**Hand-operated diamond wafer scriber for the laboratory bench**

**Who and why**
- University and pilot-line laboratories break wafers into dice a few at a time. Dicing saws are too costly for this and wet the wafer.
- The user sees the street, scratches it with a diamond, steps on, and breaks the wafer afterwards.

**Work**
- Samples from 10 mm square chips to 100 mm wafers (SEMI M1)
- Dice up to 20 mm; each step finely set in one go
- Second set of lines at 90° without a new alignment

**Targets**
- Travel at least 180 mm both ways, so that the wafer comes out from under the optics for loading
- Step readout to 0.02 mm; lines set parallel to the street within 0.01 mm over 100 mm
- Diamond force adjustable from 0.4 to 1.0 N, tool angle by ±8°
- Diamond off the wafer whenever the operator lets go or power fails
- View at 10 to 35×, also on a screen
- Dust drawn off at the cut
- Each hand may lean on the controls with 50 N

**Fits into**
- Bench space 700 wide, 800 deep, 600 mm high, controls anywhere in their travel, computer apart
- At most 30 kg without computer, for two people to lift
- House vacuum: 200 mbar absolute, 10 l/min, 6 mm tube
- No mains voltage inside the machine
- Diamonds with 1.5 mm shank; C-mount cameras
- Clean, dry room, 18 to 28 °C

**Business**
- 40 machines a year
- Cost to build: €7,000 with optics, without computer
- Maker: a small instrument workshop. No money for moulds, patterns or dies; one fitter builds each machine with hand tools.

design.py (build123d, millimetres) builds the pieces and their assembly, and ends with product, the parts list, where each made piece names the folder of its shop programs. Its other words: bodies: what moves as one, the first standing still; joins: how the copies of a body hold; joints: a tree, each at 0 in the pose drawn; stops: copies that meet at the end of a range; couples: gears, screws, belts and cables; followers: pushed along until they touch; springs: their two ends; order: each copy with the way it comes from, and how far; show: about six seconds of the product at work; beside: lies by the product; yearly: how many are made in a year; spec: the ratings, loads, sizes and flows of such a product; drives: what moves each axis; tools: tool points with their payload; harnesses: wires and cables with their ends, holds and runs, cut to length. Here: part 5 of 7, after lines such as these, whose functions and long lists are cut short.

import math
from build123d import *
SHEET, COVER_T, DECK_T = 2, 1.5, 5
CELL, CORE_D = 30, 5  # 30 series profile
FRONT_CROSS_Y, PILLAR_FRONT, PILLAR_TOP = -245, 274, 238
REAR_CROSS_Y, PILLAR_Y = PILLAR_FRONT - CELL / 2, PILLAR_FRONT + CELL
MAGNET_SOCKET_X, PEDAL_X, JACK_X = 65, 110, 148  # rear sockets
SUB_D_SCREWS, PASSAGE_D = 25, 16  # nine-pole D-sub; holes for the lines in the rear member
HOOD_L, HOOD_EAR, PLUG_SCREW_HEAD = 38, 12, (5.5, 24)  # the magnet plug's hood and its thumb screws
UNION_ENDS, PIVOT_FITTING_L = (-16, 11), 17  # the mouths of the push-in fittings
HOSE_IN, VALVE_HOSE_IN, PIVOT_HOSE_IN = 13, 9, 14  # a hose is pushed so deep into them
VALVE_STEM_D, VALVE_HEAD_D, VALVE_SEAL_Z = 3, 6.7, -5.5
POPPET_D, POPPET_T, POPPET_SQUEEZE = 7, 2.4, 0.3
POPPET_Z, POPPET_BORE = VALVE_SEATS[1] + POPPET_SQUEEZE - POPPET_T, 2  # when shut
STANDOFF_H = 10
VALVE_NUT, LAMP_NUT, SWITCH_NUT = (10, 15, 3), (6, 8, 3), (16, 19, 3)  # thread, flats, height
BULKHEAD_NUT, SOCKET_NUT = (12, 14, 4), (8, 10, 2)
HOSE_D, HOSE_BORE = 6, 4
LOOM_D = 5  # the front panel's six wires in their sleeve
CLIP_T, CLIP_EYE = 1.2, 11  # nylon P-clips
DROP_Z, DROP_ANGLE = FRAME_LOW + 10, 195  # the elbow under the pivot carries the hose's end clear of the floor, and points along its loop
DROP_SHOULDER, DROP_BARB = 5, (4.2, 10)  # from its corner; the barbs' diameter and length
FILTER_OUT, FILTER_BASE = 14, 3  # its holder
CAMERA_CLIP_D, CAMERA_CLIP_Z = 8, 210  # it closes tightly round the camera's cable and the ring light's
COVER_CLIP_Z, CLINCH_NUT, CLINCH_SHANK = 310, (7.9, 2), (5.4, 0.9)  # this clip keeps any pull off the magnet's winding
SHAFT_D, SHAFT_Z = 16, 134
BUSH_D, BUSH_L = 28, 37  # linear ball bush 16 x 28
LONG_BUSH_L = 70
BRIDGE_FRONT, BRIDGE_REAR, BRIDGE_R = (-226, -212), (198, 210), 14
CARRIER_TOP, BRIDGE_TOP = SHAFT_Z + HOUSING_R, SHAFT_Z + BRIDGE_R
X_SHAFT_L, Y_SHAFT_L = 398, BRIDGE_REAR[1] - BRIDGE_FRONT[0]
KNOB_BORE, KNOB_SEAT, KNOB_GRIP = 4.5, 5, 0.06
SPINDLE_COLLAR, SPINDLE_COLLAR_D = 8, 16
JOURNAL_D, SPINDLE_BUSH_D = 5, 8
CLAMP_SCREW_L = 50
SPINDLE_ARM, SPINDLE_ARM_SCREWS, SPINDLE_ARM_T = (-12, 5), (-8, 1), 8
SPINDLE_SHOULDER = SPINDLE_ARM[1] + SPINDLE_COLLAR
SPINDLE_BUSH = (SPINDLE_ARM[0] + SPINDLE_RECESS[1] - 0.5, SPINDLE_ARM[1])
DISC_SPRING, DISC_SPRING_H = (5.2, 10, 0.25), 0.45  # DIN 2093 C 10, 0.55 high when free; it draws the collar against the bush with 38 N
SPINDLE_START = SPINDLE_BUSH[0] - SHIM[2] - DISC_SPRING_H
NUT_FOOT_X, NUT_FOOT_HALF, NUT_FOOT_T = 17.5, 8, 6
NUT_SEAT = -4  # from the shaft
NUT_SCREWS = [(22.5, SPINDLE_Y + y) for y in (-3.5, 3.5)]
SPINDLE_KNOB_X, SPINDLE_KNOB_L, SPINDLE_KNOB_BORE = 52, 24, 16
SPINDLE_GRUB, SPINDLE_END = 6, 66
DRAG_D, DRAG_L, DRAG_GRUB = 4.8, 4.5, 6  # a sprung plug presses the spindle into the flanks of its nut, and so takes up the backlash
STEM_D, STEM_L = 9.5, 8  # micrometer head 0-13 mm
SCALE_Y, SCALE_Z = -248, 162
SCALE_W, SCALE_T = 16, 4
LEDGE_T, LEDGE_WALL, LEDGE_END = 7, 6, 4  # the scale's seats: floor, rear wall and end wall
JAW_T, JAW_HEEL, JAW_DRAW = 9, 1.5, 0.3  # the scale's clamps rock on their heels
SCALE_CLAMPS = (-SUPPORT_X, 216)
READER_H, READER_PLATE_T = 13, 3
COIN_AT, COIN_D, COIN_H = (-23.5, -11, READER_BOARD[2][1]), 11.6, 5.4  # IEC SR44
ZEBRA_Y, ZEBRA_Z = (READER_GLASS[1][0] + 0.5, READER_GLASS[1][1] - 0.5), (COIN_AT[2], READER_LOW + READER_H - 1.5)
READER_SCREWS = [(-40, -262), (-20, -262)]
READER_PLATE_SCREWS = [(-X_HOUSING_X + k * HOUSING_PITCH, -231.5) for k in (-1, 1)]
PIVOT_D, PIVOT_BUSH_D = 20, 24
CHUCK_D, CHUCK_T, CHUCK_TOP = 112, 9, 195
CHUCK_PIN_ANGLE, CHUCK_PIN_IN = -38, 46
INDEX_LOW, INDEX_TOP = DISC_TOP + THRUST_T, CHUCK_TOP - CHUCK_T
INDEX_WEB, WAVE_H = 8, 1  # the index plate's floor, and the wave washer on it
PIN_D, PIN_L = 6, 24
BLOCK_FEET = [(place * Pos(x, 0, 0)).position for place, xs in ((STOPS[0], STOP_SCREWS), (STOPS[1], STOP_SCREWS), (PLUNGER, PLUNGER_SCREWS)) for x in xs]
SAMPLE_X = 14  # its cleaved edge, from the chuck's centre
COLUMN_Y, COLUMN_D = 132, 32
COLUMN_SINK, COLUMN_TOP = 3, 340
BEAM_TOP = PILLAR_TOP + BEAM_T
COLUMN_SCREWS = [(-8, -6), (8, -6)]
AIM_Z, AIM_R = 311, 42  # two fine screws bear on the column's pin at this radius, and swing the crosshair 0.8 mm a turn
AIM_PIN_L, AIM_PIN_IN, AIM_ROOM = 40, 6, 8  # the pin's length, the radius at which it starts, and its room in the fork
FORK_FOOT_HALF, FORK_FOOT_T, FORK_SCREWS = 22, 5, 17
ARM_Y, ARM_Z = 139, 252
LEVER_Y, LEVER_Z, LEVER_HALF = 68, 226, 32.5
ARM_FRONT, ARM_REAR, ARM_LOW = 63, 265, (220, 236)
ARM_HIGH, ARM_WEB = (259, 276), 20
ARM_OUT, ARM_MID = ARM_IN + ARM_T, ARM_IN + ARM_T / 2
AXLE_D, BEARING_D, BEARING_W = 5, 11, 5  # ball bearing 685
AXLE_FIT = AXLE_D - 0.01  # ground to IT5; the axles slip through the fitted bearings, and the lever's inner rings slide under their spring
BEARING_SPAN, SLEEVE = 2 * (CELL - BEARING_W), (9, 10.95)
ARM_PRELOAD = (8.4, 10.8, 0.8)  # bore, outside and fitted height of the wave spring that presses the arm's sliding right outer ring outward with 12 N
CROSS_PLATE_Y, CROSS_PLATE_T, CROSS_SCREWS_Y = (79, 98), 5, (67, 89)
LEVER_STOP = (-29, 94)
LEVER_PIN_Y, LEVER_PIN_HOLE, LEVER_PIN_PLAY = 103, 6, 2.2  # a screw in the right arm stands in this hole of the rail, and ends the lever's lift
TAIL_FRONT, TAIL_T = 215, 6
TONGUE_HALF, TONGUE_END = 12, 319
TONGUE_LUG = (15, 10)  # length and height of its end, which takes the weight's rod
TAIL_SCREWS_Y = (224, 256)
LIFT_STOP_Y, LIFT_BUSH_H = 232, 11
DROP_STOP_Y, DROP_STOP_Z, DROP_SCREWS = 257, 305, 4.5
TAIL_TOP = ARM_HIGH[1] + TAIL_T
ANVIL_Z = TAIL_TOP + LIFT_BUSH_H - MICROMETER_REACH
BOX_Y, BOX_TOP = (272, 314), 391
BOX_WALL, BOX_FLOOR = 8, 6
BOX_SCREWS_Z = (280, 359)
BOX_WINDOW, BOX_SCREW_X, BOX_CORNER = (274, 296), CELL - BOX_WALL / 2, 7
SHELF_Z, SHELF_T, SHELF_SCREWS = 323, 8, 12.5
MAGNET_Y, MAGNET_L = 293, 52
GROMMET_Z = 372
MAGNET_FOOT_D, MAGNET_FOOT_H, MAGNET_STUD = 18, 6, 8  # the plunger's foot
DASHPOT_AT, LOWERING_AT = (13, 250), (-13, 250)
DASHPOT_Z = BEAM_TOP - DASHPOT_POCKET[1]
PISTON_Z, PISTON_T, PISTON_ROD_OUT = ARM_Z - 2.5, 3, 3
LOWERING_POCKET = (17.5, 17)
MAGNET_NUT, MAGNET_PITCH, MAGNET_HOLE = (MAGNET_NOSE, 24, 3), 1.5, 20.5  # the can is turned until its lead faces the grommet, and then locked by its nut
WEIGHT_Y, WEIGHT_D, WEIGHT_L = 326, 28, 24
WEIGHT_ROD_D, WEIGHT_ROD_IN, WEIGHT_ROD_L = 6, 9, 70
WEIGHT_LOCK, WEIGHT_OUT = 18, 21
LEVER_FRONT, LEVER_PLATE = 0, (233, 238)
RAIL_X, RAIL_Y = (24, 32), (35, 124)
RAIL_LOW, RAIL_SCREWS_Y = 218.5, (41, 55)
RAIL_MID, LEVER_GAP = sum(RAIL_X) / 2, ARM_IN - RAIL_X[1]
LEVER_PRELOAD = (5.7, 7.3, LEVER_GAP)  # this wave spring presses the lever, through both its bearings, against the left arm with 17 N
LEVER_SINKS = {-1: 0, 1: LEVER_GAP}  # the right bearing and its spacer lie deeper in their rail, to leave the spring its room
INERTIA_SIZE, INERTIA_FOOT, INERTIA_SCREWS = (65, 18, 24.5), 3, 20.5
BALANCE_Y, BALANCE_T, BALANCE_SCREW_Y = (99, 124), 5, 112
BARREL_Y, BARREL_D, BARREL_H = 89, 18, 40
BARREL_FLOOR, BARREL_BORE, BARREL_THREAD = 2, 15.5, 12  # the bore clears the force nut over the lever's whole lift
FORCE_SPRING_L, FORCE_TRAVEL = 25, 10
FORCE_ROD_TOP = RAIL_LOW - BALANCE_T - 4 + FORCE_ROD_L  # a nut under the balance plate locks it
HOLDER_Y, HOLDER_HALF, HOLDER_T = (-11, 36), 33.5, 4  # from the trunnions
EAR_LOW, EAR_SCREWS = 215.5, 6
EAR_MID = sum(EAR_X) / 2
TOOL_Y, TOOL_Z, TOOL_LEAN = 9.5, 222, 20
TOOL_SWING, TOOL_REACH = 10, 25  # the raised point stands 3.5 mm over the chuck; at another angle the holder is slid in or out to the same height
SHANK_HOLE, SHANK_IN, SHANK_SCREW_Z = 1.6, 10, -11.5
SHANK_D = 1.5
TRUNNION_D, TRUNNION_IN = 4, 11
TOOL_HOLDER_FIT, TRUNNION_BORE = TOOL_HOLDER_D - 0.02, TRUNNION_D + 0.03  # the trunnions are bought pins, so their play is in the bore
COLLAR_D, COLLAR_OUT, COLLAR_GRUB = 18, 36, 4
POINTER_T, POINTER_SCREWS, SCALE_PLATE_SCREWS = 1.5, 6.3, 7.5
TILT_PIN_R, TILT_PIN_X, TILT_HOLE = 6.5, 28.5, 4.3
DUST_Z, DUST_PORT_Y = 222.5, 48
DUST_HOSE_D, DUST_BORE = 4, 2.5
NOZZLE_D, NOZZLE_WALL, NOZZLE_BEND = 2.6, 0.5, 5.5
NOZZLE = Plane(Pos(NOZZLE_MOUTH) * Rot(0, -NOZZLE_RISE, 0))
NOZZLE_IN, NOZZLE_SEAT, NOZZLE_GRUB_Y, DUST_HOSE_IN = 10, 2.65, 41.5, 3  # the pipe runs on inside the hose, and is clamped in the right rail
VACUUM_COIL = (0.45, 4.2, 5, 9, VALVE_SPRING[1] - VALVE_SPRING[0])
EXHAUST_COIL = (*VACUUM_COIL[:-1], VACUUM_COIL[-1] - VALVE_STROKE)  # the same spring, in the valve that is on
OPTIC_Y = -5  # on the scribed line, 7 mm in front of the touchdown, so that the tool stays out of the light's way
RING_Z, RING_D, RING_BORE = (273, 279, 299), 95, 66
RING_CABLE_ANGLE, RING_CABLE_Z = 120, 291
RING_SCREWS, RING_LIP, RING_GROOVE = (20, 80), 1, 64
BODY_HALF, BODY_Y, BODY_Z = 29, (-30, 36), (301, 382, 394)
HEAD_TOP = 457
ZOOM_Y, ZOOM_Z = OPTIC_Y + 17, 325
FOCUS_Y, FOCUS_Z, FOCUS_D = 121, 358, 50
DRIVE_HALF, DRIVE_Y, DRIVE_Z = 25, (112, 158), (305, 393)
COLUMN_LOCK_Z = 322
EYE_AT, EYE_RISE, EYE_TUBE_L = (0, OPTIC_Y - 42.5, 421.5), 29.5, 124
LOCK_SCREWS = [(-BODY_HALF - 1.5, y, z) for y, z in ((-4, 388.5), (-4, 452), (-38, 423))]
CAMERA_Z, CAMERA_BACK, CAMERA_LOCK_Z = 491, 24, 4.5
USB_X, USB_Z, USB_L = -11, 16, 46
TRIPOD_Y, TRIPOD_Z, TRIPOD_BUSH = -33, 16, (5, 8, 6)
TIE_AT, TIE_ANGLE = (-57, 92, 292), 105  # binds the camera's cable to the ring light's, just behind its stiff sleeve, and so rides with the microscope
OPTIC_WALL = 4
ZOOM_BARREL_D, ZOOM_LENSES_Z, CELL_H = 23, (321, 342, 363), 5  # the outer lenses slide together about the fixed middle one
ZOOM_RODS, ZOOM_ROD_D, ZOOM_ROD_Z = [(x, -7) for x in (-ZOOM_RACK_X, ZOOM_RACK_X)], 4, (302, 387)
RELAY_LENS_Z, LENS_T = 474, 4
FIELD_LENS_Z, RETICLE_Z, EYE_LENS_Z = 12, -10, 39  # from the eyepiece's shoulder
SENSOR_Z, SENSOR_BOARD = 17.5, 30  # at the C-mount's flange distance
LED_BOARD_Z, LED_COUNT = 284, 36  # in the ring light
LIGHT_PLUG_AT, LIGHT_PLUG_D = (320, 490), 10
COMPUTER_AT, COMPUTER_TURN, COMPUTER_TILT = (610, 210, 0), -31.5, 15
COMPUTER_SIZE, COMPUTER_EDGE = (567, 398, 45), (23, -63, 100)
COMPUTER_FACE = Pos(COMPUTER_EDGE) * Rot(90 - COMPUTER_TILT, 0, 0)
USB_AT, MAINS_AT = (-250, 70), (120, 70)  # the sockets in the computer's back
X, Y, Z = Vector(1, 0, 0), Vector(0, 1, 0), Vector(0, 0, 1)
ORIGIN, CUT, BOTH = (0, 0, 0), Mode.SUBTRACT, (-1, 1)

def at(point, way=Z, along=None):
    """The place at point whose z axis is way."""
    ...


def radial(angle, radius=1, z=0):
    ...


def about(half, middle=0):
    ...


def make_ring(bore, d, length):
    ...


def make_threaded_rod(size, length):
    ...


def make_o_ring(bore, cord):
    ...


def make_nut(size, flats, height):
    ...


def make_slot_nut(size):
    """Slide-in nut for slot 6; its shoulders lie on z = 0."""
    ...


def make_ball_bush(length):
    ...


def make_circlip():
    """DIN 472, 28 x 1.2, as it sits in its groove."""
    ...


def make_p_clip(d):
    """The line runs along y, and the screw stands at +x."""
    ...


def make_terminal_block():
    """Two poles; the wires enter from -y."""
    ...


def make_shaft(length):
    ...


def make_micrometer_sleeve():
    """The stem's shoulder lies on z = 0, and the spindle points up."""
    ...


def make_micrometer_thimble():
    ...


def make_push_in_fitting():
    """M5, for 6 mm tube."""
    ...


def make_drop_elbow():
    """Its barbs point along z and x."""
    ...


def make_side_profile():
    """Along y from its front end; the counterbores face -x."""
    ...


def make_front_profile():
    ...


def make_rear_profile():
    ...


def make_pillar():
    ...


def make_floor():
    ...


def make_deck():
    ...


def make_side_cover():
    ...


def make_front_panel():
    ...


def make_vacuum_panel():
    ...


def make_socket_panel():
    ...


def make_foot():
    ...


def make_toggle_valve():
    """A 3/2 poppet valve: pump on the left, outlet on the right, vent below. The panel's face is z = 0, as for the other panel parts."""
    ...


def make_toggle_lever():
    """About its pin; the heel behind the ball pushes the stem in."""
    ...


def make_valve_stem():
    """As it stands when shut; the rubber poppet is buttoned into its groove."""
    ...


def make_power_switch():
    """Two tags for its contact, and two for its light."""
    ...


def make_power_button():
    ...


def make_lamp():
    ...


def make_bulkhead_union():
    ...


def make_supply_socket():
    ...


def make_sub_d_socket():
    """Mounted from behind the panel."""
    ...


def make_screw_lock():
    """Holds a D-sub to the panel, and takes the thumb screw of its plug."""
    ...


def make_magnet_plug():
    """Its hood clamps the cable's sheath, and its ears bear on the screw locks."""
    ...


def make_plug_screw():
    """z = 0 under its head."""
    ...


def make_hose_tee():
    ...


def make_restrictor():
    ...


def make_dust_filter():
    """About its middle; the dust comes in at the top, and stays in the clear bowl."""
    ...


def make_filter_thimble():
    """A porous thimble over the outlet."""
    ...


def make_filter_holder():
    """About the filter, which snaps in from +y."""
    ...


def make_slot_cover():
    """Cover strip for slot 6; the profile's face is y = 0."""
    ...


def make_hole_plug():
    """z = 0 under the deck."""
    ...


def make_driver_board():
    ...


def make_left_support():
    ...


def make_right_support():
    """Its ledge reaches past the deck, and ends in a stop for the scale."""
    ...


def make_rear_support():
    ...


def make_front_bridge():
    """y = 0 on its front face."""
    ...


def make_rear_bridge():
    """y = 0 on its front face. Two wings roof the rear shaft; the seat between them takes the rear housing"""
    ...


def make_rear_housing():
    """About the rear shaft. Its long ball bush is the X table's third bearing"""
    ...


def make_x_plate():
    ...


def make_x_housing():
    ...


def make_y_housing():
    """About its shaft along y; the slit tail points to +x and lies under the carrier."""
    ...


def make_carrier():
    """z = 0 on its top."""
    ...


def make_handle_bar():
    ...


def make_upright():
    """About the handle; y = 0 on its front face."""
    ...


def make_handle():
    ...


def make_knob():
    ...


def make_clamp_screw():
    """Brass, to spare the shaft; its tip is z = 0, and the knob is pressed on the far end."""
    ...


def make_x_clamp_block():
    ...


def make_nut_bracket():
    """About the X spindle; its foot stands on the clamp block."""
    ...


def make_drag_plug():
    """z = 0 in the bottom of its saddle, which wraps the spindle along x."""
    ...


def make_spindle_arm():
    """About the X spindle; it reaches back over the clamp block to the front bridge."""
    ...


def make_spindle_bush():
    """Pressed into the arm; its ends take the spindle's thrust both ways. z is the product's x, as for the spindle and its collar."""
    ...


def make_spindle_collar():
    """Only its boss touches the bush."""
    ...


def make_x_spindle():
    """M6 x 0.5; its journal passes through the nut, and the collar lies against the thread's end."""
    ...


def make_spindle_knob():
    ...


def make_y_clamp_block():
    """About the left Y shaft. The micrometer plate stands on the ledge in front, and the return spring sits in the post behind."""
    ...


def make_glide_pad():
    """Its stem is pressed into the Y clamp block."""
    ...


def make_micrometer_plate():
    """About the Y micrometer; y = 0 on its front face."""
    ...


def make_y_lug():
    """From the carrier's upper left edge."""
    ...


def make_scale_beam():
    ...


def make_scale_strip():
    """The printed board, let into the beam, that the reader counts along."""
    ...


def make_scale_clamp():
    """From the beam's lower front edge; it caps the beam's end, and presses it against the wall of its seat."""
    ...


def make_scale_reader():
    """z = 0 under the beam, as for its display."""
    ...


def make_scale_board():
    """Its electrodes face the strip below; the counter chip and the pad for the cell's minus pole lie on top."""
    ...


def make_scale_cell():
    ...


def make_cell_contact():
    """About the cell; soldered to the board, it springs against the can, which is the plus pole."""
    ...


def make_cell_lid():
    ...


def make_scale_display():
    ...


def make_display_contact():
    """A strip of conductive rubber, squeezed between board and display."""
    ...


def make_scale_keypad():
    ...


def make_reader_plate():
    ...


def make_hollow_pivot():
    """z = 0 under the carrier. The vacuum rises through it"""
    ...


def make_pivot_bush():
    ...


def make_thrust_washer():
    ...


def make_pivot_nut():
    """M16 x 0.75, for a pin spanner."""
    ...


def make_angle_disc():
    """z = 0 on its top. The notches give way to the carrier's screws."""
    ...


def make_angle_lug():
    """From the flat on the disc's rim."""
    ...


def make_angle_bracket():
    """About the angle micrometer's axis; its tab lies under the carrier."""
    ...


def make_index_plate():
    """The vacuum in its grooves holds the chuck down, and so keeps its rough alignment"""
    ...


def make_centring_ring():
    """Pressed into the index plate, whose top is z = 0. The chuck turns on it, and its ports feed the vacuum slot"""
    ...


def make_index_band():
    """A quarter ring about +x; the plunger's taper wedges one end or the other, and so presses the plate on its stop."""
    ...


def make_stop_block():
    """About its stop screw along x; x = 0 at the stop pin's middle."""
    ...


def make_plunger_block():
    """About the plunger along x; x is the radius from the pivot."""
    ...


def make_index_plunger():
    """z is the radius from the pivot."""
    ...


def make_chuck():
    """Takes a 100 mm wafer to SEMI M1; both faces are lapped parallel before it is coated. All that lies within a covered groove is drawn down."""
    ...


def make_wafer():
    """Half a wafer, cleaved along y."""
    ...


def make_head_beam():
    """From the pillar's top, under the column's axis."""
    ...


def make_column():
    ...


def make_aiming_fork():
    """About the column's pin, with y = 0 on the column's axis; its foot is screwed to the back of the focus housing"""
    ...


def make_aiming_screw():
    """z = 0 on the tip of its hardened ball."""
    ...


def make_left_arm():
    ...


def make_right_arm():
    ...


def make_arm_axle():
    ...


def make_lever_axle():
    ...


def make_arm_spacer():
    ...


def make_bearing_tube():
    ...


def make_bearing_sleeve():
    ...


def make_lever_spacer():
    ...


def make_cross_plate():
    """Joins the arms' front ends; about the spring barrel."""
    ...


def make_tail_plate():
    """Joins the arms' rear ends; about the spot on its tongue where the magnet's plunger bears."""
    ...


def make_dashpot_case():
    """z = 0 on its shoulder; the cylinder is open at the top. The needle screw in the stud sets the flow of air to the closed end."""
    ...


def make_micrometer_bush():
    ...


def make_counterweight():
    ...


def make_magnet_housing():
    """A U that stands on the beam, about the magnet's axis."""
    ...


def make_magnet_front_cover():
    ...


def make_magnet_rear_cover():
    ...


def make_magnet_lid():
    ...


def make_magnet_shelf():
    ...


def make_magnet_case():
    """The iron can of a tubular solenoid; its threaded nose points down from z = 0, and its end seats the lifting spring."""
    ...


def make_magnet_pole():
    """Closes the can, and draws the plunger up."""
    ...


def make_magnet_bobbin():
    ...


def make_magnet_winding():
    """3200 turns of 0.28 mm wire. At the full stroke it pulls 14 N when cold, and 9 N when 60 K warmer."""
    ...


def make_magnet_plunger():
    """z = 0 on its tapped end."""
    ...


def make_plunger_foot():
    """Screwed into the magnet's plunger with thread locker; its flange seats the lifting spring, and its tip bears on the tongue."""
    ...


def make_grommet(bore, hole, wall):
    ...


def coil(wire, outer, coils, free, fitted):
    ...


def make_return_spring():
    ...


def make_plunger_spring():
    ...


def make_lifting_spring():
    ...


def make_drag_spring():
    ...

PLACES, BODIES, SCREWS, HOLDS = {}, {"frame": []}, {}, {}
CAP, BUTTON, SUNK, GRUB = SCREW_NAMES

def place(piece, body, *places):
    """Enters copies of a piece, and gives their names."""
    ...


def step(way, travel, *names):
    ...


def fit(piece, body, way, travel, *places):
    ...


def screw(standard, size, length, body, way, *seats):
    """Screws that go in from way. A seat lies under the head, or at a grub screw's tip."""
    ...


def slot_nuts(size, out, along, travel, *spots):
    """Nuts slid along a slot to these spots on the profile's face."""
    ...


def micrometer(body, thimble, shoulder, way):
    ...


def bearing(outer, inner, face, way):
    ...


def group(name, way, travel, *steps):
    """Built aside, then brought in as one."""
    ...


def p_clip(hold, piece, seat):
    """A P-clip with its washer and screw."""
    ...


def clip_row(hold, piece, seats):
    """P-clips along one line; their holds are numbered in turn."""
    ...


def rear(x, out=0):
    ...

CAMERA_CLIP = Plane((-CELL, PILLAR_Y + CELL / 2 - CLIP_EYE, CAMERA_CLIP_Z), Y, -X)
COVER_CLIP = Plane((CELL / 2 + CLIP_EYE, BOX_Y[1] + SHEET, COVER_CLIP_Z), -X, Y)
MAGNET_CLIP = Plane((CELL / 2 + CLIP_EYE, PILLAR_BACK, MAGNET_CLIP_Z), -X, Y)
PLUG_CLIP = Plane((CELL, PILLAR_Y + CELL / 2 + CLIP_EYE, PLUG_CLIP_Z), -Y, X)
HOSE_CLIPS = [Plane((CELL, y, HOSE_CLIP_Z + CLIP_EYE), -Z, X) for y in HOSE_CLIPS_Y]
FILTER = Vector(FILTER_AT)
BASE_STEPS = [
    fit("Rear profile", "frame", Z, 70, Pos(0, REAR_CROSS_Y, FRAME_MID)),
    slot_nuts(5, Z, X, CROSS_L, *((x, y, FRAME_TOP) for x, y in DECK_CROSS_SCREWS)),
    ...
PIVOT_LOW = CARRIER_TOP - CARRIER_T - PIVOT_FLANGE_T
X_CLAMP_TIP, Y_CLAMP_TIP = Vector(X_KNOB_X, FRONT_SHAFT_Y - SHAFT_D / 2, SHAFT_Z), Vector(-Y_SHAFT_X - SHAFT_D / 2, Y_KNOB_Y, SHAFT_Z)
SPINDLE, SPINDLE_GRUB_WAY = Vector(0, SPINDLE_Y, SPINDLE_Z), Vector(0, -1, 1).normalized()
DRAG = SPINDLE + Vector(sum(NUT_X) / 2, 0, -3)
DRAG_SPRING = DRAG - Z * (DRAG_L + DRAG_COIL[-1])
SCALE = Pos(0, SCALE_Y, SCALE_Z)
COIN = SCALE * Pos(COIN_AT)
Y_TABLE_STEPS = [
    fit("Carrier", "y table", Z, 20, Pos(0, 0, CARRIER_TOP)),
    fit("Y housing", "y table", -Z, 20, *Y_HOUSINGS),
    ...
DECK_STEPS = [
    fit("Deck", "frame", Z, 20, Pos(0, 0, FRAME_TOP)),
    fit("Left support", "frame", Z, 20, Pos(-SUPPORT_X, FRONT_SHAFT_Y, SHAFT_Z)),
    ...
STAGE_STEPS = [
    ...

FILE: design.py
    *(slot_nuts(4, seat.z_dir, Z, PILLAR_TOP, seat.origin + seat.x_dir * CLIP_EYE) for seat in (CAMERA_CLIP, MAGNET_CLIP, PLUG_CLIP)),
    fit("Filter holder", "frame", Y, 20, Pos(FILTER)),
    screw(BUTTON, 4, 10, "frame", Y, FILTER - Y * (FILTER_OUT - FILTER_BASE)),

    step(Y, 25, place("Dust filter", "frame", Pos(FILTER)), place("Filter thimble", "frame", Pos(FILTER))),
    fit("Clamp screw", "x clamp screw", -Y, 40, at(X_CLAMP_TIP, -Y)),
    fit("Knob", "x clamp screw", -Y, 10, at(X_CLAMP_TIP - Y * (CLAMP_SCREW_L - KNOB_SEAT), -Y)),
    *group("spindle arm", Z, 30,
           fit("Spindle arm", "x table", Z, 30, Pos(SPINDLE)),
           fit("Spindle bush", "x table", X, 25, at(SPINDLE, X))),
    screw(CAP, 3, 12, "x table", Z, *((x, sum(BRIDGE_FRONT) / 2, BRIDGE_TOP + SPINDLE_ARM_T - 3) for x in SPINDLE_ARM_SCREWS)),
    fit("Nut bracket", "x clamp block", Z, 30, Pos(SPINDLE)),
    screw(CAP, 3, 12, "x clamp block", Z, *((x, y, SHAFT_Z + NUT_SEAT + NUT_FOOT_T) for x, y in NUT_SCREWS)),
    fit("Spindle collar", "x spindle", Z, 25, at(SPINDLE, X, SPINDLE_GRUB_WAY)),
    *group("x spindle", X, 65,
           fit("X spindle", "x spindle", -X, 45, at(SPINDLE, X)),
           fit("Spindle knob", "x spindle", X, 20, at(SPINDLE + X * SPINDLE_KNOB_X, X, SPINDLE_GRUB_WAY)),
           screw(GRUB, 4, 4, "x spindle", SPINDLE_GRUB_WAY, SPINDLE + X * (SPINDLE_KNOB_X + SPINDLE_GRUB) + SPINDLE_GRUB_WAY * (JOURNAL_D - 0.02) / 2)),
    screw(GRUB, 3, 4, "x spindle", SPINDLE_GRUB_WAY, SPINDLE + X * (SPINDLE_SHOULDER - SPINDLE_COLLAR / 2) + SPINDLE_GRUB_WAY * (JOURNAL_D - 0.04) / 2),
    fit("Shim ring", "x spindle", -X, 10, at(SPINDLE + X * SPINDLE_BUSH[0], -X)),
    fit("Disc spring", "x spindle", -X, 10, at(SPINDLE + X * (SPINDLE_START + DISC_SPRING_H), -X)),
    fit("Washer M3", "x spindle", -X, 10, at(SPINDLE + X * SPINDLE_START, -X)),
    screw(BUTTON, 3, 6, "x spindle", -X, SPINDLE + X * (SPINDLE_START - 0.5)),
    fit("Drag plug", "drag plug", -Z, 25, Pos(DRAG)),
    fit("Drag spring", "x clamp block", -Z, 25, Pos(DRAG_SPRING)),
    screw(GRUB, 6, DRAG_GRUB, "x clamp block", -Z, DRAG_SPRING),  # flush, with thread locker
    *group("scale", Z, 30,
           step(Z, 20, place("Scale beam", "frame", SCALE), place("Scale strip", "frame", SCALE), place("Scale reader", "x table", SCALE), place("Scale display", "x table", SCALE),
                place("Scale keypad", "x table", SCALE), place("Scale board", "x table", SCALE), place("Scale cell", "x table", COIN),
                place("Cell contact", "x table", COIN * Rot(0, 0, 180)), place("Cell lid", "x table", COIN * Pos(0, 0, COIN_H)),
                place("Display contact", "x table", *(SCALE * Pos(0, y, 0) for y in ZEBRA_Y))),
           fit("Reader plate", "x table", -Z, 10, Pos(0, SCALE_Y, CARRIER_TOP)),
           screw(SUNK, 3, 8, "x table", -Z, *((x, y, CARRIER_TOP) for x, y in READER_SCREWS))),
    fit("Washer M3", "x table", Z, 10, *(Pos(x, y, CARRIER_TOP + READER_PLATE_T) for x, y in READER_PLATE_SCREWS)),
    screw(BUTTON, 3, 8, "x table", Z, *((x, y, CARRIER_TOP + READER_PLATE_T + 0.5) for x, y in READER_PLATE_SCREWS)),
    fit("Scale clamp", "frame", -Y, 20, *(Pos(x, SCALE_Y - SCALE_W / 2, SCALE_Z) for x in SCALE_CLAMPS)),
    screw(CAP, 3, 16, "frame", -Y, *((x, SCALE_Y - SCALE_W / 2 - JAW_T, SCALE_Z - LEDGE_T / 2) for x in SCALE_CLAMPS)),
]

ARM, LEVER = Vector(0, ARM_Y, ARM_Z), Vector(0, LEVER_Y, LEVER_Z)
TRUNNION = Vector(0, TOOL_Y, TOOL_Z)
TOOL = Plane(Pos(TRUNNION) * Rot(-TOOL_LEAN, 0, 0))
BARREL_Z = ARM_LOW[1] + CROSS_PLATE_T
FORCE_SPRING, LIFT_SPRING = Vector(0, BARREL_Y, BARREL_Z + BARREL_FLOOR), Vector(0, MAGNET_Y, TAIL_TOP + MAGNET_FOOT_H)
LOWERING_SPRING = Vector(*LOWERING_AT, BEAM_TOP - LOWERING_POCKET[1])
WEIGHT = Vector(0, WEIGHT_Y, ARM_HIGH[1] + TONGUE_LUG[1] / 2)

HEAD_STEPS = [
    *group("head beam", Z, 30,
           fit("Head beam", "frame", Z, 20, Pos(0, COLUMN_Y, PILLAR_TOP)),
           *group("column", Z, 20,
                  fit("Column", "frame", Z, 20, Pos(0, COLUMN_Y, BEAM_TOP - COLUMN_SINK)),
                  fit("Dowel pin 6x40", "frame", Y, 20, at((0, COLUMN_Y + AIM_PIN_IN, AIM_Z), Y))),
           screw(CAP, 5, 25, "frame", -Z, *((x, COLUMN_Y + y, PILLAR_TOP + 7) for x, y in COLUMN_SCREWS)),
           fit("Dowel pin 6x24", "frame", Z, 20, Pos(0, LIFT_STOP_Y, ANVIL_Z - PIN_L)),
           fit("Bearing sleeve", "frame", X, 60, at(ARM - X * BEARING_SPAN / 2, X)),
           screw(GRUB, 4, 4, "frame", -Z, ARM - Z * SLEEVE[1] / 2),
           fit("Arm wave spring", "frame", X, 15, at(ARM + X * BEARING_SPAN / 2, -X)),
           fit("Bearing tube", "arm", X, 60, at(ARM - X * BEARING_SPAN / 2, X)),
           *(bearing("frame", "arm", ARM + X * side * CELL, X * side) for side in BOTH)),
    screw(CAP, 6, 35, "frame", Z, *((x, PILLAR_Y + CELL / 2, BEAM_TOP - 6.5) for x in about(CELL / 2))),
    fit("Magnet housing", "frame", Z, 20, Pos(0, MAGNET_Y, BEAM_TOP)),
    screw(CAP, 6, 45, "frame", Z, *((x, PILLAR_Y - CELL / 2, BEAM_TOP + BOX_FLOOR - 2) for x in about(CELL / 2))),
    fit("Arm axle", "arm", X, 80, at(ARM, X)),
    *(fit("Arm spacer", "arm", X * side, 20, at(ARM + X * side * CELL, X * side)) for side in BOTH),
    fit("Left arm", "arm", -X, 20, Pos(ARM - X * ARM_MID)),
    fit("Right arm", "arm", X, 20, Pos(ARM + X * ARM_MID)),
    *(fit("Washer M3", "arm", X * side, 10, at(ARM + X * side * ARM_MID, X * side)) for side in BOTH),
    *(screw(BUTTON, 3, 6, "arm", X * side, ARM + X * side * (ARM_MID + 0.5)) for side in BOTH),
    fit("Magnet front cover", "frame", -Y, 10, Pos(0, BOX_Y[0] - SHEET, BEAM_TOP)),
    screw(BUTTON, 3, 8, "frame", -Y, *((x, BOX_Y[0] - SHEET, z) for x in about(BOX_SCREW_X) for z in BOX_SCREWS_Z)),
    fit("Lowering spring", "frame", Z, 40, Pos(LOWERING_SPRING)),
    step(Z, 40, place("Dashpot case", "frame", Pos(*DASHPOT_AT, DASHPOT_Z)), place("Dashpot piston", "arm", Pos(*DASHPOT_AT, PISTON_Z))),
    fit("Dashpot nut", "frame", -Z, 15, at((*DASHPOT_AT, PILLAR_TOP), -Z)),
    {"group": "tail plate", "steps": [
        fit("Tail plate", "arm", Z, 20, Pos(0, MAGNET_Y, ARM_HIGH[1])),
        fit("Micrometer bush", "arm", Z, 20, Pos(0, LIFT_STOP_Y, TAIL_TOP))]},
    {"put": ["@tail plate"], "path": [[0, 0, TAIL_T + PISTON_ROD_OUT + 0.5], [0, -50, 0], [100, 0, 0]]},
    screw(BUTTON, 3, 12, "arm", Z, *((x, y, TAIL_TOP) for x in about(ARM_MID) for y in TAIL_SCREWS_Y)),
    fit("Nut M3", "arm", Z, 10, Pos(*DASHPOT_AT, TAIL_TOP)),
    micrometer("arm", "lift thimble", (0, LIFT_STOP_Y, TAIL_TOP + LIFT_BUSH_H), -Z),
    screw(GRUB, 3, 3, "arm", X, (STEM_D / 2, LIFT_STOP_Y, TAIL_TOP + LIFT_BUSH_H - STEM_L / 2)),
    fit("Stop bracket", "frame", Z, 100, Pos(0, DROP_STOP_Y, DROP_STOP_Z)),
    screw(BUTTON, 3, 8, "frame", Y, *((x, BOX_Y[0], DROP_STOP_Z - STEM_L / 2) for x in about(DROP_SCREWS))),
    micrometer("frame", "drop thimble", (0, DROP_STOP_Y, DROP_STOP_Z), -Z),
    screw(GRUB, 3, 4, "frame", X, (STEM_D / 2, DROP_STOP_Y, DROP_STOP_Z - STEM_L / 2)),
    {"group": "magnet", "steps": [
        fit("Magnet shelf", "frame", Z, 20, Pos(0, MAGNET_Y, SHELF_Z)),
        step(Z, 70, *(place(f"Magnet {part}", "frame", Pos(0, MAGNET_Y, SHELF_Z + SHELF_T)) for part in ("case", "bobbin", "winding", "pole")),
             place("Magnet plunger", "magnet plunger", Pos(LIFT_SPRING))),
        fit("Magnet nut", "frame", -Z, 45, at((0, MAGNET_Y, SHELF_Z), -Z)),  # with thread locker
        fit("Lifting spring", "frame", -Z, 60, Pos(LIFT_SPRING)),
        fit("Plunger foot", "magnet plunger", -Z, 20, Pos(LIFT_SPRING))]},
    step(Z, 130, ["@magnet"]),
    *(screw(CAP, 3, 12, "frame", X * side, *((side * (CELL - 3), y, SHELF_Z + SHELF_T / 2) for y in about(SHELF_SCREWS, MAGNET_Y))) for side in BOTH),
    fit("Magnet lid", "frame", Z, 20, Pos(0, MAGNET_Y, BOX_TOP)),
    screw(SUNK, 3, 10, "frame", Z, *((x, MAGNET_Y, BOX_TOP) for x in about(BOX_SCREW_X))),
    *group("magnet rear cover", Y, 30,  # it is slid along the magnet's cable, and the plug is soldered on afterwards
           fit("Magnet rear cover", "frame", Y, 30, Pos(0, BOX_Y[1], BEAM_TOP)),
           fit("Clinch nut M4", "frame", -Y, 10, at((CELL / 2, BOX_Y[1], COVER_CLIP_Z), -Y)),
           fit("Grommet", "frame", Y, 10, at((0, BOX_Y[1], GROMMET_Z), Y))),
    screw(BUTTON, 3, 8, "frame", Y, *((x, BOX_Y[1] + SHEET, z) for x in about(BOX_SCREW_X) for z in BOX_SCREWS_Z)),
    fit("Magnet plug", "frame", Y, 20, rear(MAGNET_SOCKET_X)),
    fit("Plug screw", "frame", Y, 40, *(rear(x, HOOD_EAR) for x in about(SUB_D_SCREWS / 2, MAGNET_SOCKET_X))),
    *clip_row("magnet clip", "Small cable clip", (COVER_CLIP, MAGNET_CLIP, PLUG_CLIP)),
    fit("Weight rod", "arm", Y, 30, at((0, TONGUE_END - WEIGHT_ROD_IN + WEIGHT_ROD_L, WEIGHT.Z), Y)),
    fit("Thin nut M6", "arm", Y, 70, at((0, TONGUE_END, WEIGHT.Z), Y)),
    fit("Counterweight", "counterweight", Y, 60, at(WEIGHT, Y, Z)),
    WEIGHT_LOCK_SCREW := screw(GRUB, 3, 8, "counterweight", Z, WEIGHT + Y * WEIGHT_LOCK + Z * WEIGHT_ROD_D / 2),
    fit("Lock nut M6", "arm", Y, 12, at(WEIGHT + Y * (WEIGHT_L + WEIGHT_OUT), Y)),
    *group("tool lever", -Y, 90,
           fit("Lever plate", "lever", Z, 20, Pos(LEVER)),
           fit("Left rail", "lever", -Z, 20, Pos(LEVER - X * RAIL_MID)),
           fit("Right rail", "lever", -Z, 20, Pos(LEVER + X * RAIL_MID)),
           screw(SUNK, 3, 10, "lever", Z, *((x, y, LEVER_PLATE[1]) for x in about(RAIL_MID) for y in RAIL_SCREWS_Y)),
           *(bearing("lever", "arm", LEVER + X * side * (RAIL_X[1] - sunk), X * side) for side, sunk in LEVER_SINKS.items()),
           fit("Lever spacer", "arm", X, 10, at(LEVER + X * RAIL_X[1], -X)),
           fit("Balance plate", "lever", -Z, 20, Pos(0, BARREL_Y, RAIL_LOW)),
           screw(SUNK, 3, 10, "lever", -Z, *((x, BALANCE_SCREW_Y, RAIL_LOW - BALANCE_T) for x in about(RAIL_MID)))),
    fit("Lever spacer", "arm", -Z, 12, at(LEVER - X * RAIL_X[1], -X)),
    fit("Lever wave spring", "arm", -Z, 12, at(LEVER + X * RAIL_X[1], X)),
    fit("Lever axle", "arm", -X, 90, at(LEVER - X * ARM_OUT, X)),
    screw(GRUB, 3, 3, "arm", -Y, *((x, LEVER_Y - AXLE_FIT / 2, LEVER_Z) for x in about(ARM_MID))),
    LEVER_PIN := screw(SUNK, 3, 10, "arm", X, (ARM_OUT, LEVER_PIN_Y, LEVER_Z)),
    fit("Hose elbow", "lever", X, 10, at((RAIL_X[1], DUST_PORT_Y, DUST_Z), X, Y)),
    fit("Cross plate", "arm", Z, 40, Pos(0, BARREL_Y, ARM_LOW[1])),
    screw(CAP, 2.5, 10, "arm", Z, *((x, y, BARREL_Z) for x in about(ARM_MID) for y in CROSS_SCREWS_Y)),
    LEVER_STOP_SCREW := screw(GRUB, 4, 12, "arm", Z, (*LEVER_STOP, LEVER_PLATE[0])),  # set once, with thread locker
    fit("Spring barrel", "arm", Z, 20, Pos(0, BARREL_Y, BARREL_Z)),
    fit("Force rod", "lever", Z, 90, Pos(0, BARREL_Y, FORCE_ROD_TOP)),
    fit("Nut M3", "lever", -Z, 8, at((0, BARREL_Y, RAIL_LOW - BALANCE_T), -Z)),
    fit("Force spring", "arm", Z, 60, Pos(FORCE_SPRING)),
    fit("Force nut", "force nut", Z, 40, Pos(FORCE_SPRING + Z * FORCE_SPRING_L)),
    FORCE_STOP_SCREW := screw(GRUB, 4, 4, "force nut", Z, (0, BARREL_Y, FORCE_ROD_TOP + FORCE_TRAVEL)),  # set once, with thread locker
    fit("Inertia block", "lever", Z, 60, Pos(0, LEVER_Y, LEVER_PLATE[1])),
    screw(CAP, 4, 35, "lever", Z, *((x, LEVER_Y, LEVER_PLATE[1] + INERTIA_FOOT + INERTIA_SIZE[2]) for x in about(INERTIA_SCREWS))),
    {"group": "chuck", "steps": [
        fit("Chuck", "chuck", Z, 20, Pos(0, 0, INDEX_TOP)),
        fit("Dowel pin 6x24", "chuck", radial(CHUCK_PIN_ANGLE), 20, at(radial(CHUCK_PIN_ANGLE, CHUCK_PIN_IN, CHUCK_TOP - CHUCK_T / 2), radial(CHUCK_PIN_ANGLE)))]},
    {"put": ["@chuck"], "path": [[0, 0, 10], [0, -150, 0]]},
    *group("tool holder", -Y, 60,
           fit("Tool block", "tool", Z, 20, TOOL.location),
           fit("Dowel pin 4x24", "tool", -X, 20, at(TRUNNION - X * TRUNNION_IN, -X)),
           fit("Dowel pin 4x12", "tool", X, 20, at(TRUNNION + X * TRUNNION_IN, X)),
           *(fit("Ear", "lever", X * side, 30, Pos(TRUNNION + X * side * EAR_MID)) for side in BOTH),
           fit("Holder plate", "lever", Z, 20, Pos(0, TOOL_Y, LEVER_PLATE[1])),
           screw(CAP, 2, 8, "lever", Z, *((x, y, LEVER_PLATE[1] + HOLDER_T - 2.5) for x in about(EAR_MID) for y in about(EAR_SCREWS, TOOL_Y))),
           (TILT_LOCKS := screw(GRUB, 3, 8, "lever", -Y, *((x, TOOL_Y - TRUNNION_D / 2, TOOL_Z) for x in about(EAR_MID)))),
           fit("Angle scale", "lever", -X, 20, at(TRUNNION - X * HOLDER_HALF, -X, -Y)),
           screw(SUNK, 2.5, 6, "lever", -X, *((-HOLDER_HALF - SHEET, y, LEVER_PLATE[1] + HOLDER_T / 2) for y in about(SCALE_PLATE_SCREWS, TOOL_Y))),
           *group("collar", -X, 20,
                  fit("Collar", "tool", -X, 20, at(TRUNNION - X * COLLAR_OUT, X, -Y)),
                  fit("Dowel pin 2x8", "tool", X, 10, at(TRUNNION + Vector(-TILT_PIN_X, TILT_PIN_R, 0), X))),
           screw(GRUB, 3, 6, "tool", -Y, (COLLAR_GRUB - COLLAR_OUT, TOOL_Y - TRUNNION_D / 2, TOOL_Z)),
           fit("Pointer", "tool", -X, 20, at(TRUNNION - X * COLLAR_OUT, -X, -Y)),
           screw(BUTTON, 2.5, 6, "tool", -X, *((-COLLAR_OUT - POINTER_T, TOOL_Y, z) for z in about(POINTER_SCREWS, TOOL_Z))),
           fit("Tool holder", "tool", -TOOL.z_dir, 40, TOOL.location),
           screw(GRUB, 3, 4, "tool", TOOL.y_dir, TOOL.from_local_coords((0, TOOL_HOLDER_FIT / 2, 0))),
           fit("Diamond tool", "tool", -TOOL.z_dir, 20, TOOL.location * Pos(0, 0, -TOOL_REACH)),
           screw(GRUB, 2, 5, "tool", X, TOOL.from_local_coords((SHANK_D / 2, 0, SHANK_SCREW_Z)))),
    screw(CAP, 3, 8, "lever", Z, *((x, TOOL_Y, LEVER_PLATE[1] + HOLDER_T) for x in about(RAIL_MID))),
    *group("dust pipe", -Y, 60,
           fit("Dust nozzle", "lever", Z, 20, NOZZLE.location),
           {"put": place("Dust hose", "lever", NOZZLE.location), "along": "Dust nozzle-1"}),
    screw(GRUB, 2, 5, "lever", X, (RAIL_MID + NOZZLE_D / 2, NOZZLE_GRUB_Y, DUST_Z)),  # lightly, with thread locker
    *clip_row("beam clip", "Small cable clip", HOSE_CLIPS),
]

OPTIC, EYE = Pos(0, OPTIC_Y, 0), Pos(EYE_AT) * Rot(90 - EYE_RISE, 0, 0)
FOCUS, ZOOM = Vector(0, FOCUS_Y, FOCUS_Z), Vector(0, ZOOM_Y, ZOOM_Z)
COMPUTER = Pos(COMPUTER_AT) * Rot(0, 0, COMPUTER_TURN)
USB_PORT = Plane(COMPUTER * COMPUTER_FACE * Pos(*USB_AT, -COMPUTER_SIZE[2]))
TIE = Plane(origin=TIE_AT, x_dir=radial(TIE_ANGLE + 90), z_dir=radial(TIE_ANGLE))
LIGHT_PLUG = Vector(*LIGHT_PLUG_AT, LIGHT_PLUG_D / 2)

MICROSCOPE_STEPS = [
    *group("microscope", Z, 70,
           step(Z, 20,
                place("Focus housing", "frame", Pos(0, COLUMN_Y, 0)),
                place("Focus pinion", "focus knob", at(FOCUS, X, -Y)),
                place("Focus grip", "focus knob", at(FOCUS, -X), at(FOCUS, X)),
                place("Focus slide", "microscope", OPTIC),
                place("Focus rack", "microscope", OPTIC),
                place("Zoom body", "microscope", OPTIC),
                place("Objective lens", "microscope", OPTIC * Pos(0, 0, RING_Z[0] + 2)),
                place("Zoom rod", "microscope", *(OPTIC * Pos(x, y, ZOOM_ROD_Z[0]) for x, y in ZOOM_RODS)),
                place("Zoom barrel", "zoom lenses", OPTIC),
                place("Zoom rack", "zoom lenses", OPTIC),
                place("Lens", "zoom lenses", *(OPTIC * Pos(0, 0, z) for z in ZOOM_LENSES_Z[::2])),
                place("Lens", "microscope", *(OPTIC * Pos(0, 0, z) for z in (ZOOM_LENSES_Z[1], RELAY_LENS_Z)), EYE * Pos(0, 0, EYE_TUBE_L + FIELD_LENS_Z)),
                place("Beam splitter", "microscope", OPTIC * Pos(0, 0, BODY_Z[2] + OPTIC_WALL)),
                place("Reticle", "microscope", EYE * Pos(0, 0, EYE_TUBE_L + RETICLE_Z)),
                place("Zoom shaft", "zoom knob", at(ZOOM, X, -Y)),
                place("Zoom grip", "zoom knob", at(ZOOM, -X, -Y), at(ZOOM, X, -Y)),
                place("Prism head", "microscope", OPTIC),
                place("Lock screw", "microscope", *(OPTIC * at(seat, -X) for seat in LOCK_SCREWS)),
                place("Tube flange", "microscope", EYE),
                place("Eyepiece tube", "microscope", EYE),
                place("Eyepiece", "microscope", EYE * Pos(0, 0, EYE_TUBE_L)),
                place("Eye lens", "microscope", EYE * Pos(0, 0, EYE_TUBE_L + EYE_LENS_Z - LENS_T)),
                place("Camera port", "microscope", OPTIC * Pos(0, 0, HEAD_TOP)),
                place("Adapter sleeve", "microscope", OPTIC * Pos(0, 0, HEAD_TOP)),
                place("Camera adapter", "microscope", OPTIC * Pos(0, 0, CAMERA_Z)),
                place("Mount ring", "microscope", OPTIC * Pos(0, 0, CAMERA_Z))),
           step(Z, 20, place("Camera", "microscope", OPTIC * Pos(0, 0, CAMERA_Z)), place("Camera sensor", "microscope", OPTIC * Pos(0, 0, CAMERA_Z + SENSOR_Z)),
                place("Tripod bush", "microscope", OPTIC * at((0, TRIPOD_Y, CAMERA_Z + TRIPOD_Z), Y))),
           fit("USB plug", "microscope", Y, 20, OPTIC * Pos(USB_X, CAMERA_BACK, CAMERA_Z + USB_Z)),
           step(-Z, 40, place("Ring light", "microscope", OPTIC), place("Ring board", "microscope", OPTIC * Pos(0, 0, LED_BOARD_Z)),
                place("Ring diffuser", "microscope", OPTIC * Pos(0, 0, RING_Z[0] + RING_LIP))),
           *(screw(GRUB, 4, 12, "microscope", radial(angle), radial(angle, RING_GROOVE / 2, RING_CABLE_Z) + Y * OPTIC_Y) for angle in RING_SCREWS)),
    fit("Aiming fork", "frame", Y, 25, Pos(0, COLUMN_Y, AIM_Z)),
    screw(CAP, 4, 12, "frame", Y, *((x, DRIVE_Y[1] + FORK_FOOT_T, AIM_Z) for x in about(FORK_SCREWS))),
    *(fit("Aiming screw", "frame", X * side, 20, at((side * PIN_D / 2, COLUMN_Y + AIM_R, AIM_Z), X * side)) for side in BOTH),
    screw(GRUB, 6, 10, "frame", Y, (0, COLUMN_Y + COLUMN_D / 2 - 0.02, COLUMN_LOCK_Z)),
    {"put": place("Wafer", "chuck", Pos(SAMPLE_X, 0, CHUCK_TOP)), "path": [[0, 0, 1], [0, -130, 0]]},
    step(Z, 20, place("Computer stand", "frame", COMPUTER), place("Computer case", "frame", COMPUTER * COMPUTER_FACE), place("Computer screen", "frame", COMPUTER * COMPUTER_FACE)),
    fit("Computer plug", "frame", -USB_PORT.z_dir, 20, USB_PORT.location),
    fit("Light plug", "frame", Z, 20, at(LIGHT_PLUG, X)),
    {"put": place("Cable tie", "microscope", TIE.location), "in_place": "tied"},
    *p_clip("camera clip", "Large cable clip", CAMERA_CLIP),
]


def copies(piece, shape):
    return [spot * shape for spot in PLACES[piece]]


if __name__ == "__main__":
    assembly = Compound(children=[
        *copies("Side profile", make_side_profile()),  # Side profile
        *copies("Front profile", make_front_profile()),  # Front profile
        *copies("Rear profile", make_rear_profile()),  # Rear profile
        *copies("Pillar", make_pillar()),  # Pillar
        *copies("Floor", make_floor()),  # Floor
        *copies("Deck", make_deck()),  # Deck
        *copies("Side cover", make_side_cover()),  # Side cover
        *copies("Front panel", make_front_panel()),  # Front panel
        *copies("Vacuum panel", make_vacuum_panel()),  # Vacuum panel
        *copies("Socket panel", make_socket_panel()),  # Socket panel
        *copies("Driver board", make_driver_board()),  # Driver board
        *copies("Terminal block", make_terminal_block()),  # Terminal block
        *copies("Sleeve grommet", make_grommet(10, PASSAGE_D, CELL)),  # Sleeve grommet
        *copies("Hole plug", make_hole_plug()),  # Hole plug
        *copies("Cable clip", make_p_clip(HOSE_D)),  # Cable clip
        *copies("Small cable clip", make_p_clip(DUST_HOSE_D)),  # Small cable clip
        *copies("Loom clip", make_p_clip(LOOM_D)),  # Loom clip
        *copies("Large cable clip", make_p_clip(CAMERA_CLIP_D)),  # Large cable clip

        *copies("Slot cover", make_slot_cover()),  # Slot cover
        *copies("Foot", make_foot()),  # Foot
        *copies("Slot nut M3", make_slot_nut(3)),  # Slot nut M3
        *copies("Slot nut M4", make_slot_nut(4)),  # Slot nut M4
        *copies("Slot nut M5", make_slot_nut(5)),  # Slot nut M5
        *copies("Slot nut M6", make_slot_nut(6)),  # Slot nut M6
        *copies("Standoff", make_nut(3, 5.5, STANDOFF_H)),  # Standoff
        *copies("Toggle valve", make_toggle_valve()),  # Toggle valve
        *copies("Toggle lever", make_toggle_lever()),  # Toggle lever
        *copies("Valve stem", make_valve_stem()),  # Valve stem
        *copies("Valve poppet", make_ring(POPPET_BORE, POPPET_D, POPPET_T)),  # Valve poppet
        *copies("Valve seal", make_o_ring(VALVE_STEM_D, 1)),  # Valve seal
        *copies("Exhaust valve spring", coil(*EXHAUST_COIL)),  # Exhaust valve spring
        *copies("Vacuum valve spring", coil(*VACUUM_COIL)),  # Vacuum valve spring
        *copies("Valve nut", make_nut(*VALVE_NUT)),  # Valve nut
        *copies("Lamp", make_lamp()),  # Lamp
        *copies("Lamp nut", make_nut(*LAMP_NUT)),  # Lamp nut
        *copies("Power switch", make_power_switch()),  # Power switch
        *copies("Power button", make_power_button()),  # Power button
        *copies("Switch nut", make_nut(*SWITCH_NUT)),  # Switch nut
        *copies("Bulkhead union", make_bulkhead_union()),  # Bulkhead union
        *copies("Bulkhead nut", make_nut(*BULKHEAD_NUT)),  # Bulkhead nut
        *copies("Hose tee", make_hose_tee()),  # Hose tee
        *copies("Restrictor", make_restrictor()),  # Restrictor
        *copies("Dust filter", make_dust_filter()),  # Dust filter
        *copies("Filter thimble", make_filter_thimble()),  # Filter thimble
        *copies("Filter holder", make_filter_holder()),  # Filter holder
        *copies("Supply socket", make_supply_socket()),  # Supply socket
        *copies("Socket nut", make_nut(*SOCKET_NUT)),  # Socket nut
        *copies("Magnet socket", make_sub_d_socket()),  # Magnet socket
        *copies("Pedal socket", make_sub_d_socket()),  # Pedal socket
        *copies("Screw lock", make_screw_lock()),  # Screw lock
        *copies("Magnet plug", make_magnet_plug()),  # Magnet plug
        *copies("Plug screw", make_plug_screw()),  # Plug screw
        *copies("Left support", make_left_support()),  # Left support
        *copies("Right support", make_right_support()),  # Right support
        *copies("Rear support", make_rear_support()),  # Rear support
        *copies("X shaft", make_shaft(X_SHAFT_L)),  # X shaft
        *copies("Y shaft", make_shaft(Y_SHAFT_L)),  # Y shaft
        *copies("Ball bush", make_ball_bush(BUSH_L)),  # Ball bush
        *copies("Long ball bush", make_ball_bush(LONG_BUSH_L)),  # Long ball bush
        *copies("Front bridge", make_front_bridge()),  # Front bridge
        *copies("Rear bridge", make_rear_bridge()),  # Rear bridge
        *copies("Rear housing", make_rear_housing()),  # Rear housing
        *copies("Circlip", make_circlip()),  # Circlip
        *copies("X plate", make_x_plate()),  # X plate
        *copies("X housing", make_x_housing()),  # X housing
        *copies("Y housing", make_y_housing()),  # Y housing
        *copies("Carrier", make_carrier()),  # Carrier
        *copies("Handle bar", make_handle_bar()),  # Handle bar
        *copies("Upright", make_upright()),  # Upright
        *copies("Handle", make_handle()),  # Handle
        *copies("Knob", make_knob()),  # Knob
        *copies("Clamp screw", make_clamp_screw()),  # Clamp screw
        *copies("X clamp block", make_x_clamp_block()),  # X clamp block
        *copies("Nut bracket", make_nut_bracket()),  # Nut bracket
        *copies("Drag plug", make_drag_plug()),  # Drag plug
        *copies("Drag spring", make_drag_spring()),  # Drag spring
        *copies("Spindle arm", make_spindle_arm()),  # Spindle arm
        *copies("Spindle bush", make_spindle_bush()),  # Spindle bush
        *copies("Spindle collar", make_spindle_collar()),  # Spindle collar
        *copies("X spindle", make_x_spindle()),  # X spindle
        *copies("Spindle knob", make_spindle_knob()),  # Spindle knob
        *copies("Y clamp block", make_y_clamp_block()),  # Y clamp block
        *copies("Glide pad", make_glide_pad()),  # Glide pad
        *copies("Micrometer plate", make_micrometer_plate()),  # Micrometer plate
        *copies("Y lug", make_y_lug()),  # Y lug
        *copies("Return spring", make_return_spring()),  # Return spring
        *copies("Micrometer sleeve", make_micrometer_sleeve()),  # Micrometer sleeve
        *copies("Micrometer thimble", make_micrometer_thimble()),  # Micrometer thimble
        *copies("Scale beam", make_scale_beam()),  # Scale beam
        *copies("Scale strip", make_scale_strip()),  # Scale strip
        *copies("Scale reader", make_scale_reader()),  # Scale reader
        *copies("Scale display", make_scale_display()),  # Scale display
        *copies("Display contact", make_display_contact()),  # Display contact
        *copies("Scale keypad", make_scale_keypad()),  # Scale keypad
        *copies("Scale board", make_scale_board()),  # Scale board
        *copies("Scale cell", make_scale_cell()),  # Scale cell
        *copies("Cell contact", make_cell_contact()),  # Cell contact
        *copies("Cell lid", make_cell_lid()),  # Cell lid
        *copies("Scale clamp", make_scale_clamp()),  # Scale clamp
        *copies("Reader plate", make_reader_plate()),  # Reader plate
        *copies("Hollow pivot", make_hollow_pivot()),  # Hollow pivot
        *copies("Pivot bush", make_pivot_bush()),  # Pivot bush
        *copies("Thrust washer", make_thrust_washer()),  # Thrust washer
        *copies("Pivot nut", make_pivot_nut()),  # Pivot nut
        *copies("Wave washer", make_ring(PIVOT_D + 0.4, 28, WAVE_H)),  # Wave washer
        *copies("Pivot seal", make_o_ring(17, 1.5)),  # Pivot seal
        *copies("Push-in fitting", make_push_in_fitting()),  # Push-in fitting
        *copies("Drop tube", make_ring(HOSE_BORE, HOSE_D, PIVOT_LOW - PIVOT_FITTING_L + PIVOT_HOSE_IN - DROP_Z - DROP_SHOULDER)),  # Drop tube
        *copies("Drop elbow", make_drop_elbow()),  # Drop elbow
        *copies("Angle disc", make_angle_disc()),  # Angle disc
        *copies("Angle lug", make_angle_lug()),  # Angle lug
        *copies("Angle bracket", make_angle_bracket()),  # Angle bracket
        *copies("Index plate", make_index_plate()),  # Index plate
        *copies("Centring ring", make_centring_ring()),  # Centring ring
        *copies("Index band", make_index_band()),  # Index band
        *copies("Stop block", make_stop_block()),  # Stop block
        *copies("Plunger block", make_plunger_block()),  # Plunger block
        *copies("Index plunger", make_index_plunger()),  # Index plunger
        *copies("Plunger spring", make_plunger_spring()),  # Plunger spring
        *copies("Chuck", make_chuck()),  # Chuck
        *copies("Wafer", make_wafer()),  # Wafer
        *copies("Head beam", make_head_beam()),  # Head beam
        *copies("Column", make_column()),  # Column
        *copies("Aiming fork", make_aiming_fork()),  # Aiming fork
        *copies("Aiming screw", make_aiming_screw()),  # Aiming screw
        *copies("Left arm", make_left_arm()),  # Left arm
        *copies("Right arm", make_right_arm()),  # Right arm
        *copies("Arm axle", make_arm_axle()),  # Arm axle
        *copies("Lever axle", make_lever_axle()),  # Lever axle
        *copies("Arm spacer", make_arm_spacer()),  # Arm spacer
        *copies("Bearing tube", make_bearing_tube()),  # Bearing tube
        *copies("Bearing sleeve", make_bearing_sleeve()),  # Bearing sleeve
        *copies("Lever spacer", make_lever_spacer()),  # Lever spacer
        *copies("Arm wave spring", make_ring(*ARM_PRELOAD)),  # Arm wave spring
        *copies("Lever wave spring", make_ring(*LEVER_PRELOAD)),  # Lever wave spring
        *copies("Bearing inner ring", make_ring(AXLE_D, 6.9, BEARING_W)),  # Bearing inner ring
        *copies("Bearing outer ring", make_ring(7.3, BEARING_D, BEARING_W)),  # Bearing outer ring
        *copies("Cross plate", make_cross_plate()),  # Cross plate
        *copies("Tail plate", make_tail_plate()),  # Tail plate
        *copies("Micrometer bush", make_micrometer_bush()),  # Micrometer bush
        *copies("Weight rod", make_threaded_rod(WEIGHT_ROD_D, WEIGHT_ROD_L)),  # Weight rod
        *copies("Counterweight", make_counterweight()),  # Counterweight
        *copies("Magnet housing", make_magnet_housing()),  # Magnet housing
        *copies("Magnet front cover", make_magnet_front_cover()),  # Magnet front cover
        *copies("Magnet rear cover", make_magnet_rear_cover()),  # Magnet rear cover
        *copies("Magnet lid", make_magnet_lid()),  # Magnet lid
        *copies("Magnet shelf", make_magnet_shelf()),  # Magnet shelf
        *copies("Magnet case", make_magnet_case()),  # Magnet case
        *copies("Magnet nut", make_nut(*MAGNET_NUT)),  # Magnet nut
        *copies("Magnet bobbin", make_magnet_bobbin()),  # Magnet bobbin
        *copies("Magnet winding", make_magnet_winding()),  # Magnet winding
        *copies("Magnet pole", make_magnet_pole()),  # Magnet pole
        *copies("Magnet plunger", make_magnet_plunger()),  # Magnet plunger
        *copies("Lifting spring", make_lifting_spring()),  # Lifting spring
        *copies("Plunger foot", make_plunger_foot()),  # Plunger foot
        *copies("Lowering spring", make_lifting_spring()),  # Lowering spring
        *copies("Dashpot case", make_dashpot_case()),  # Dashpot case
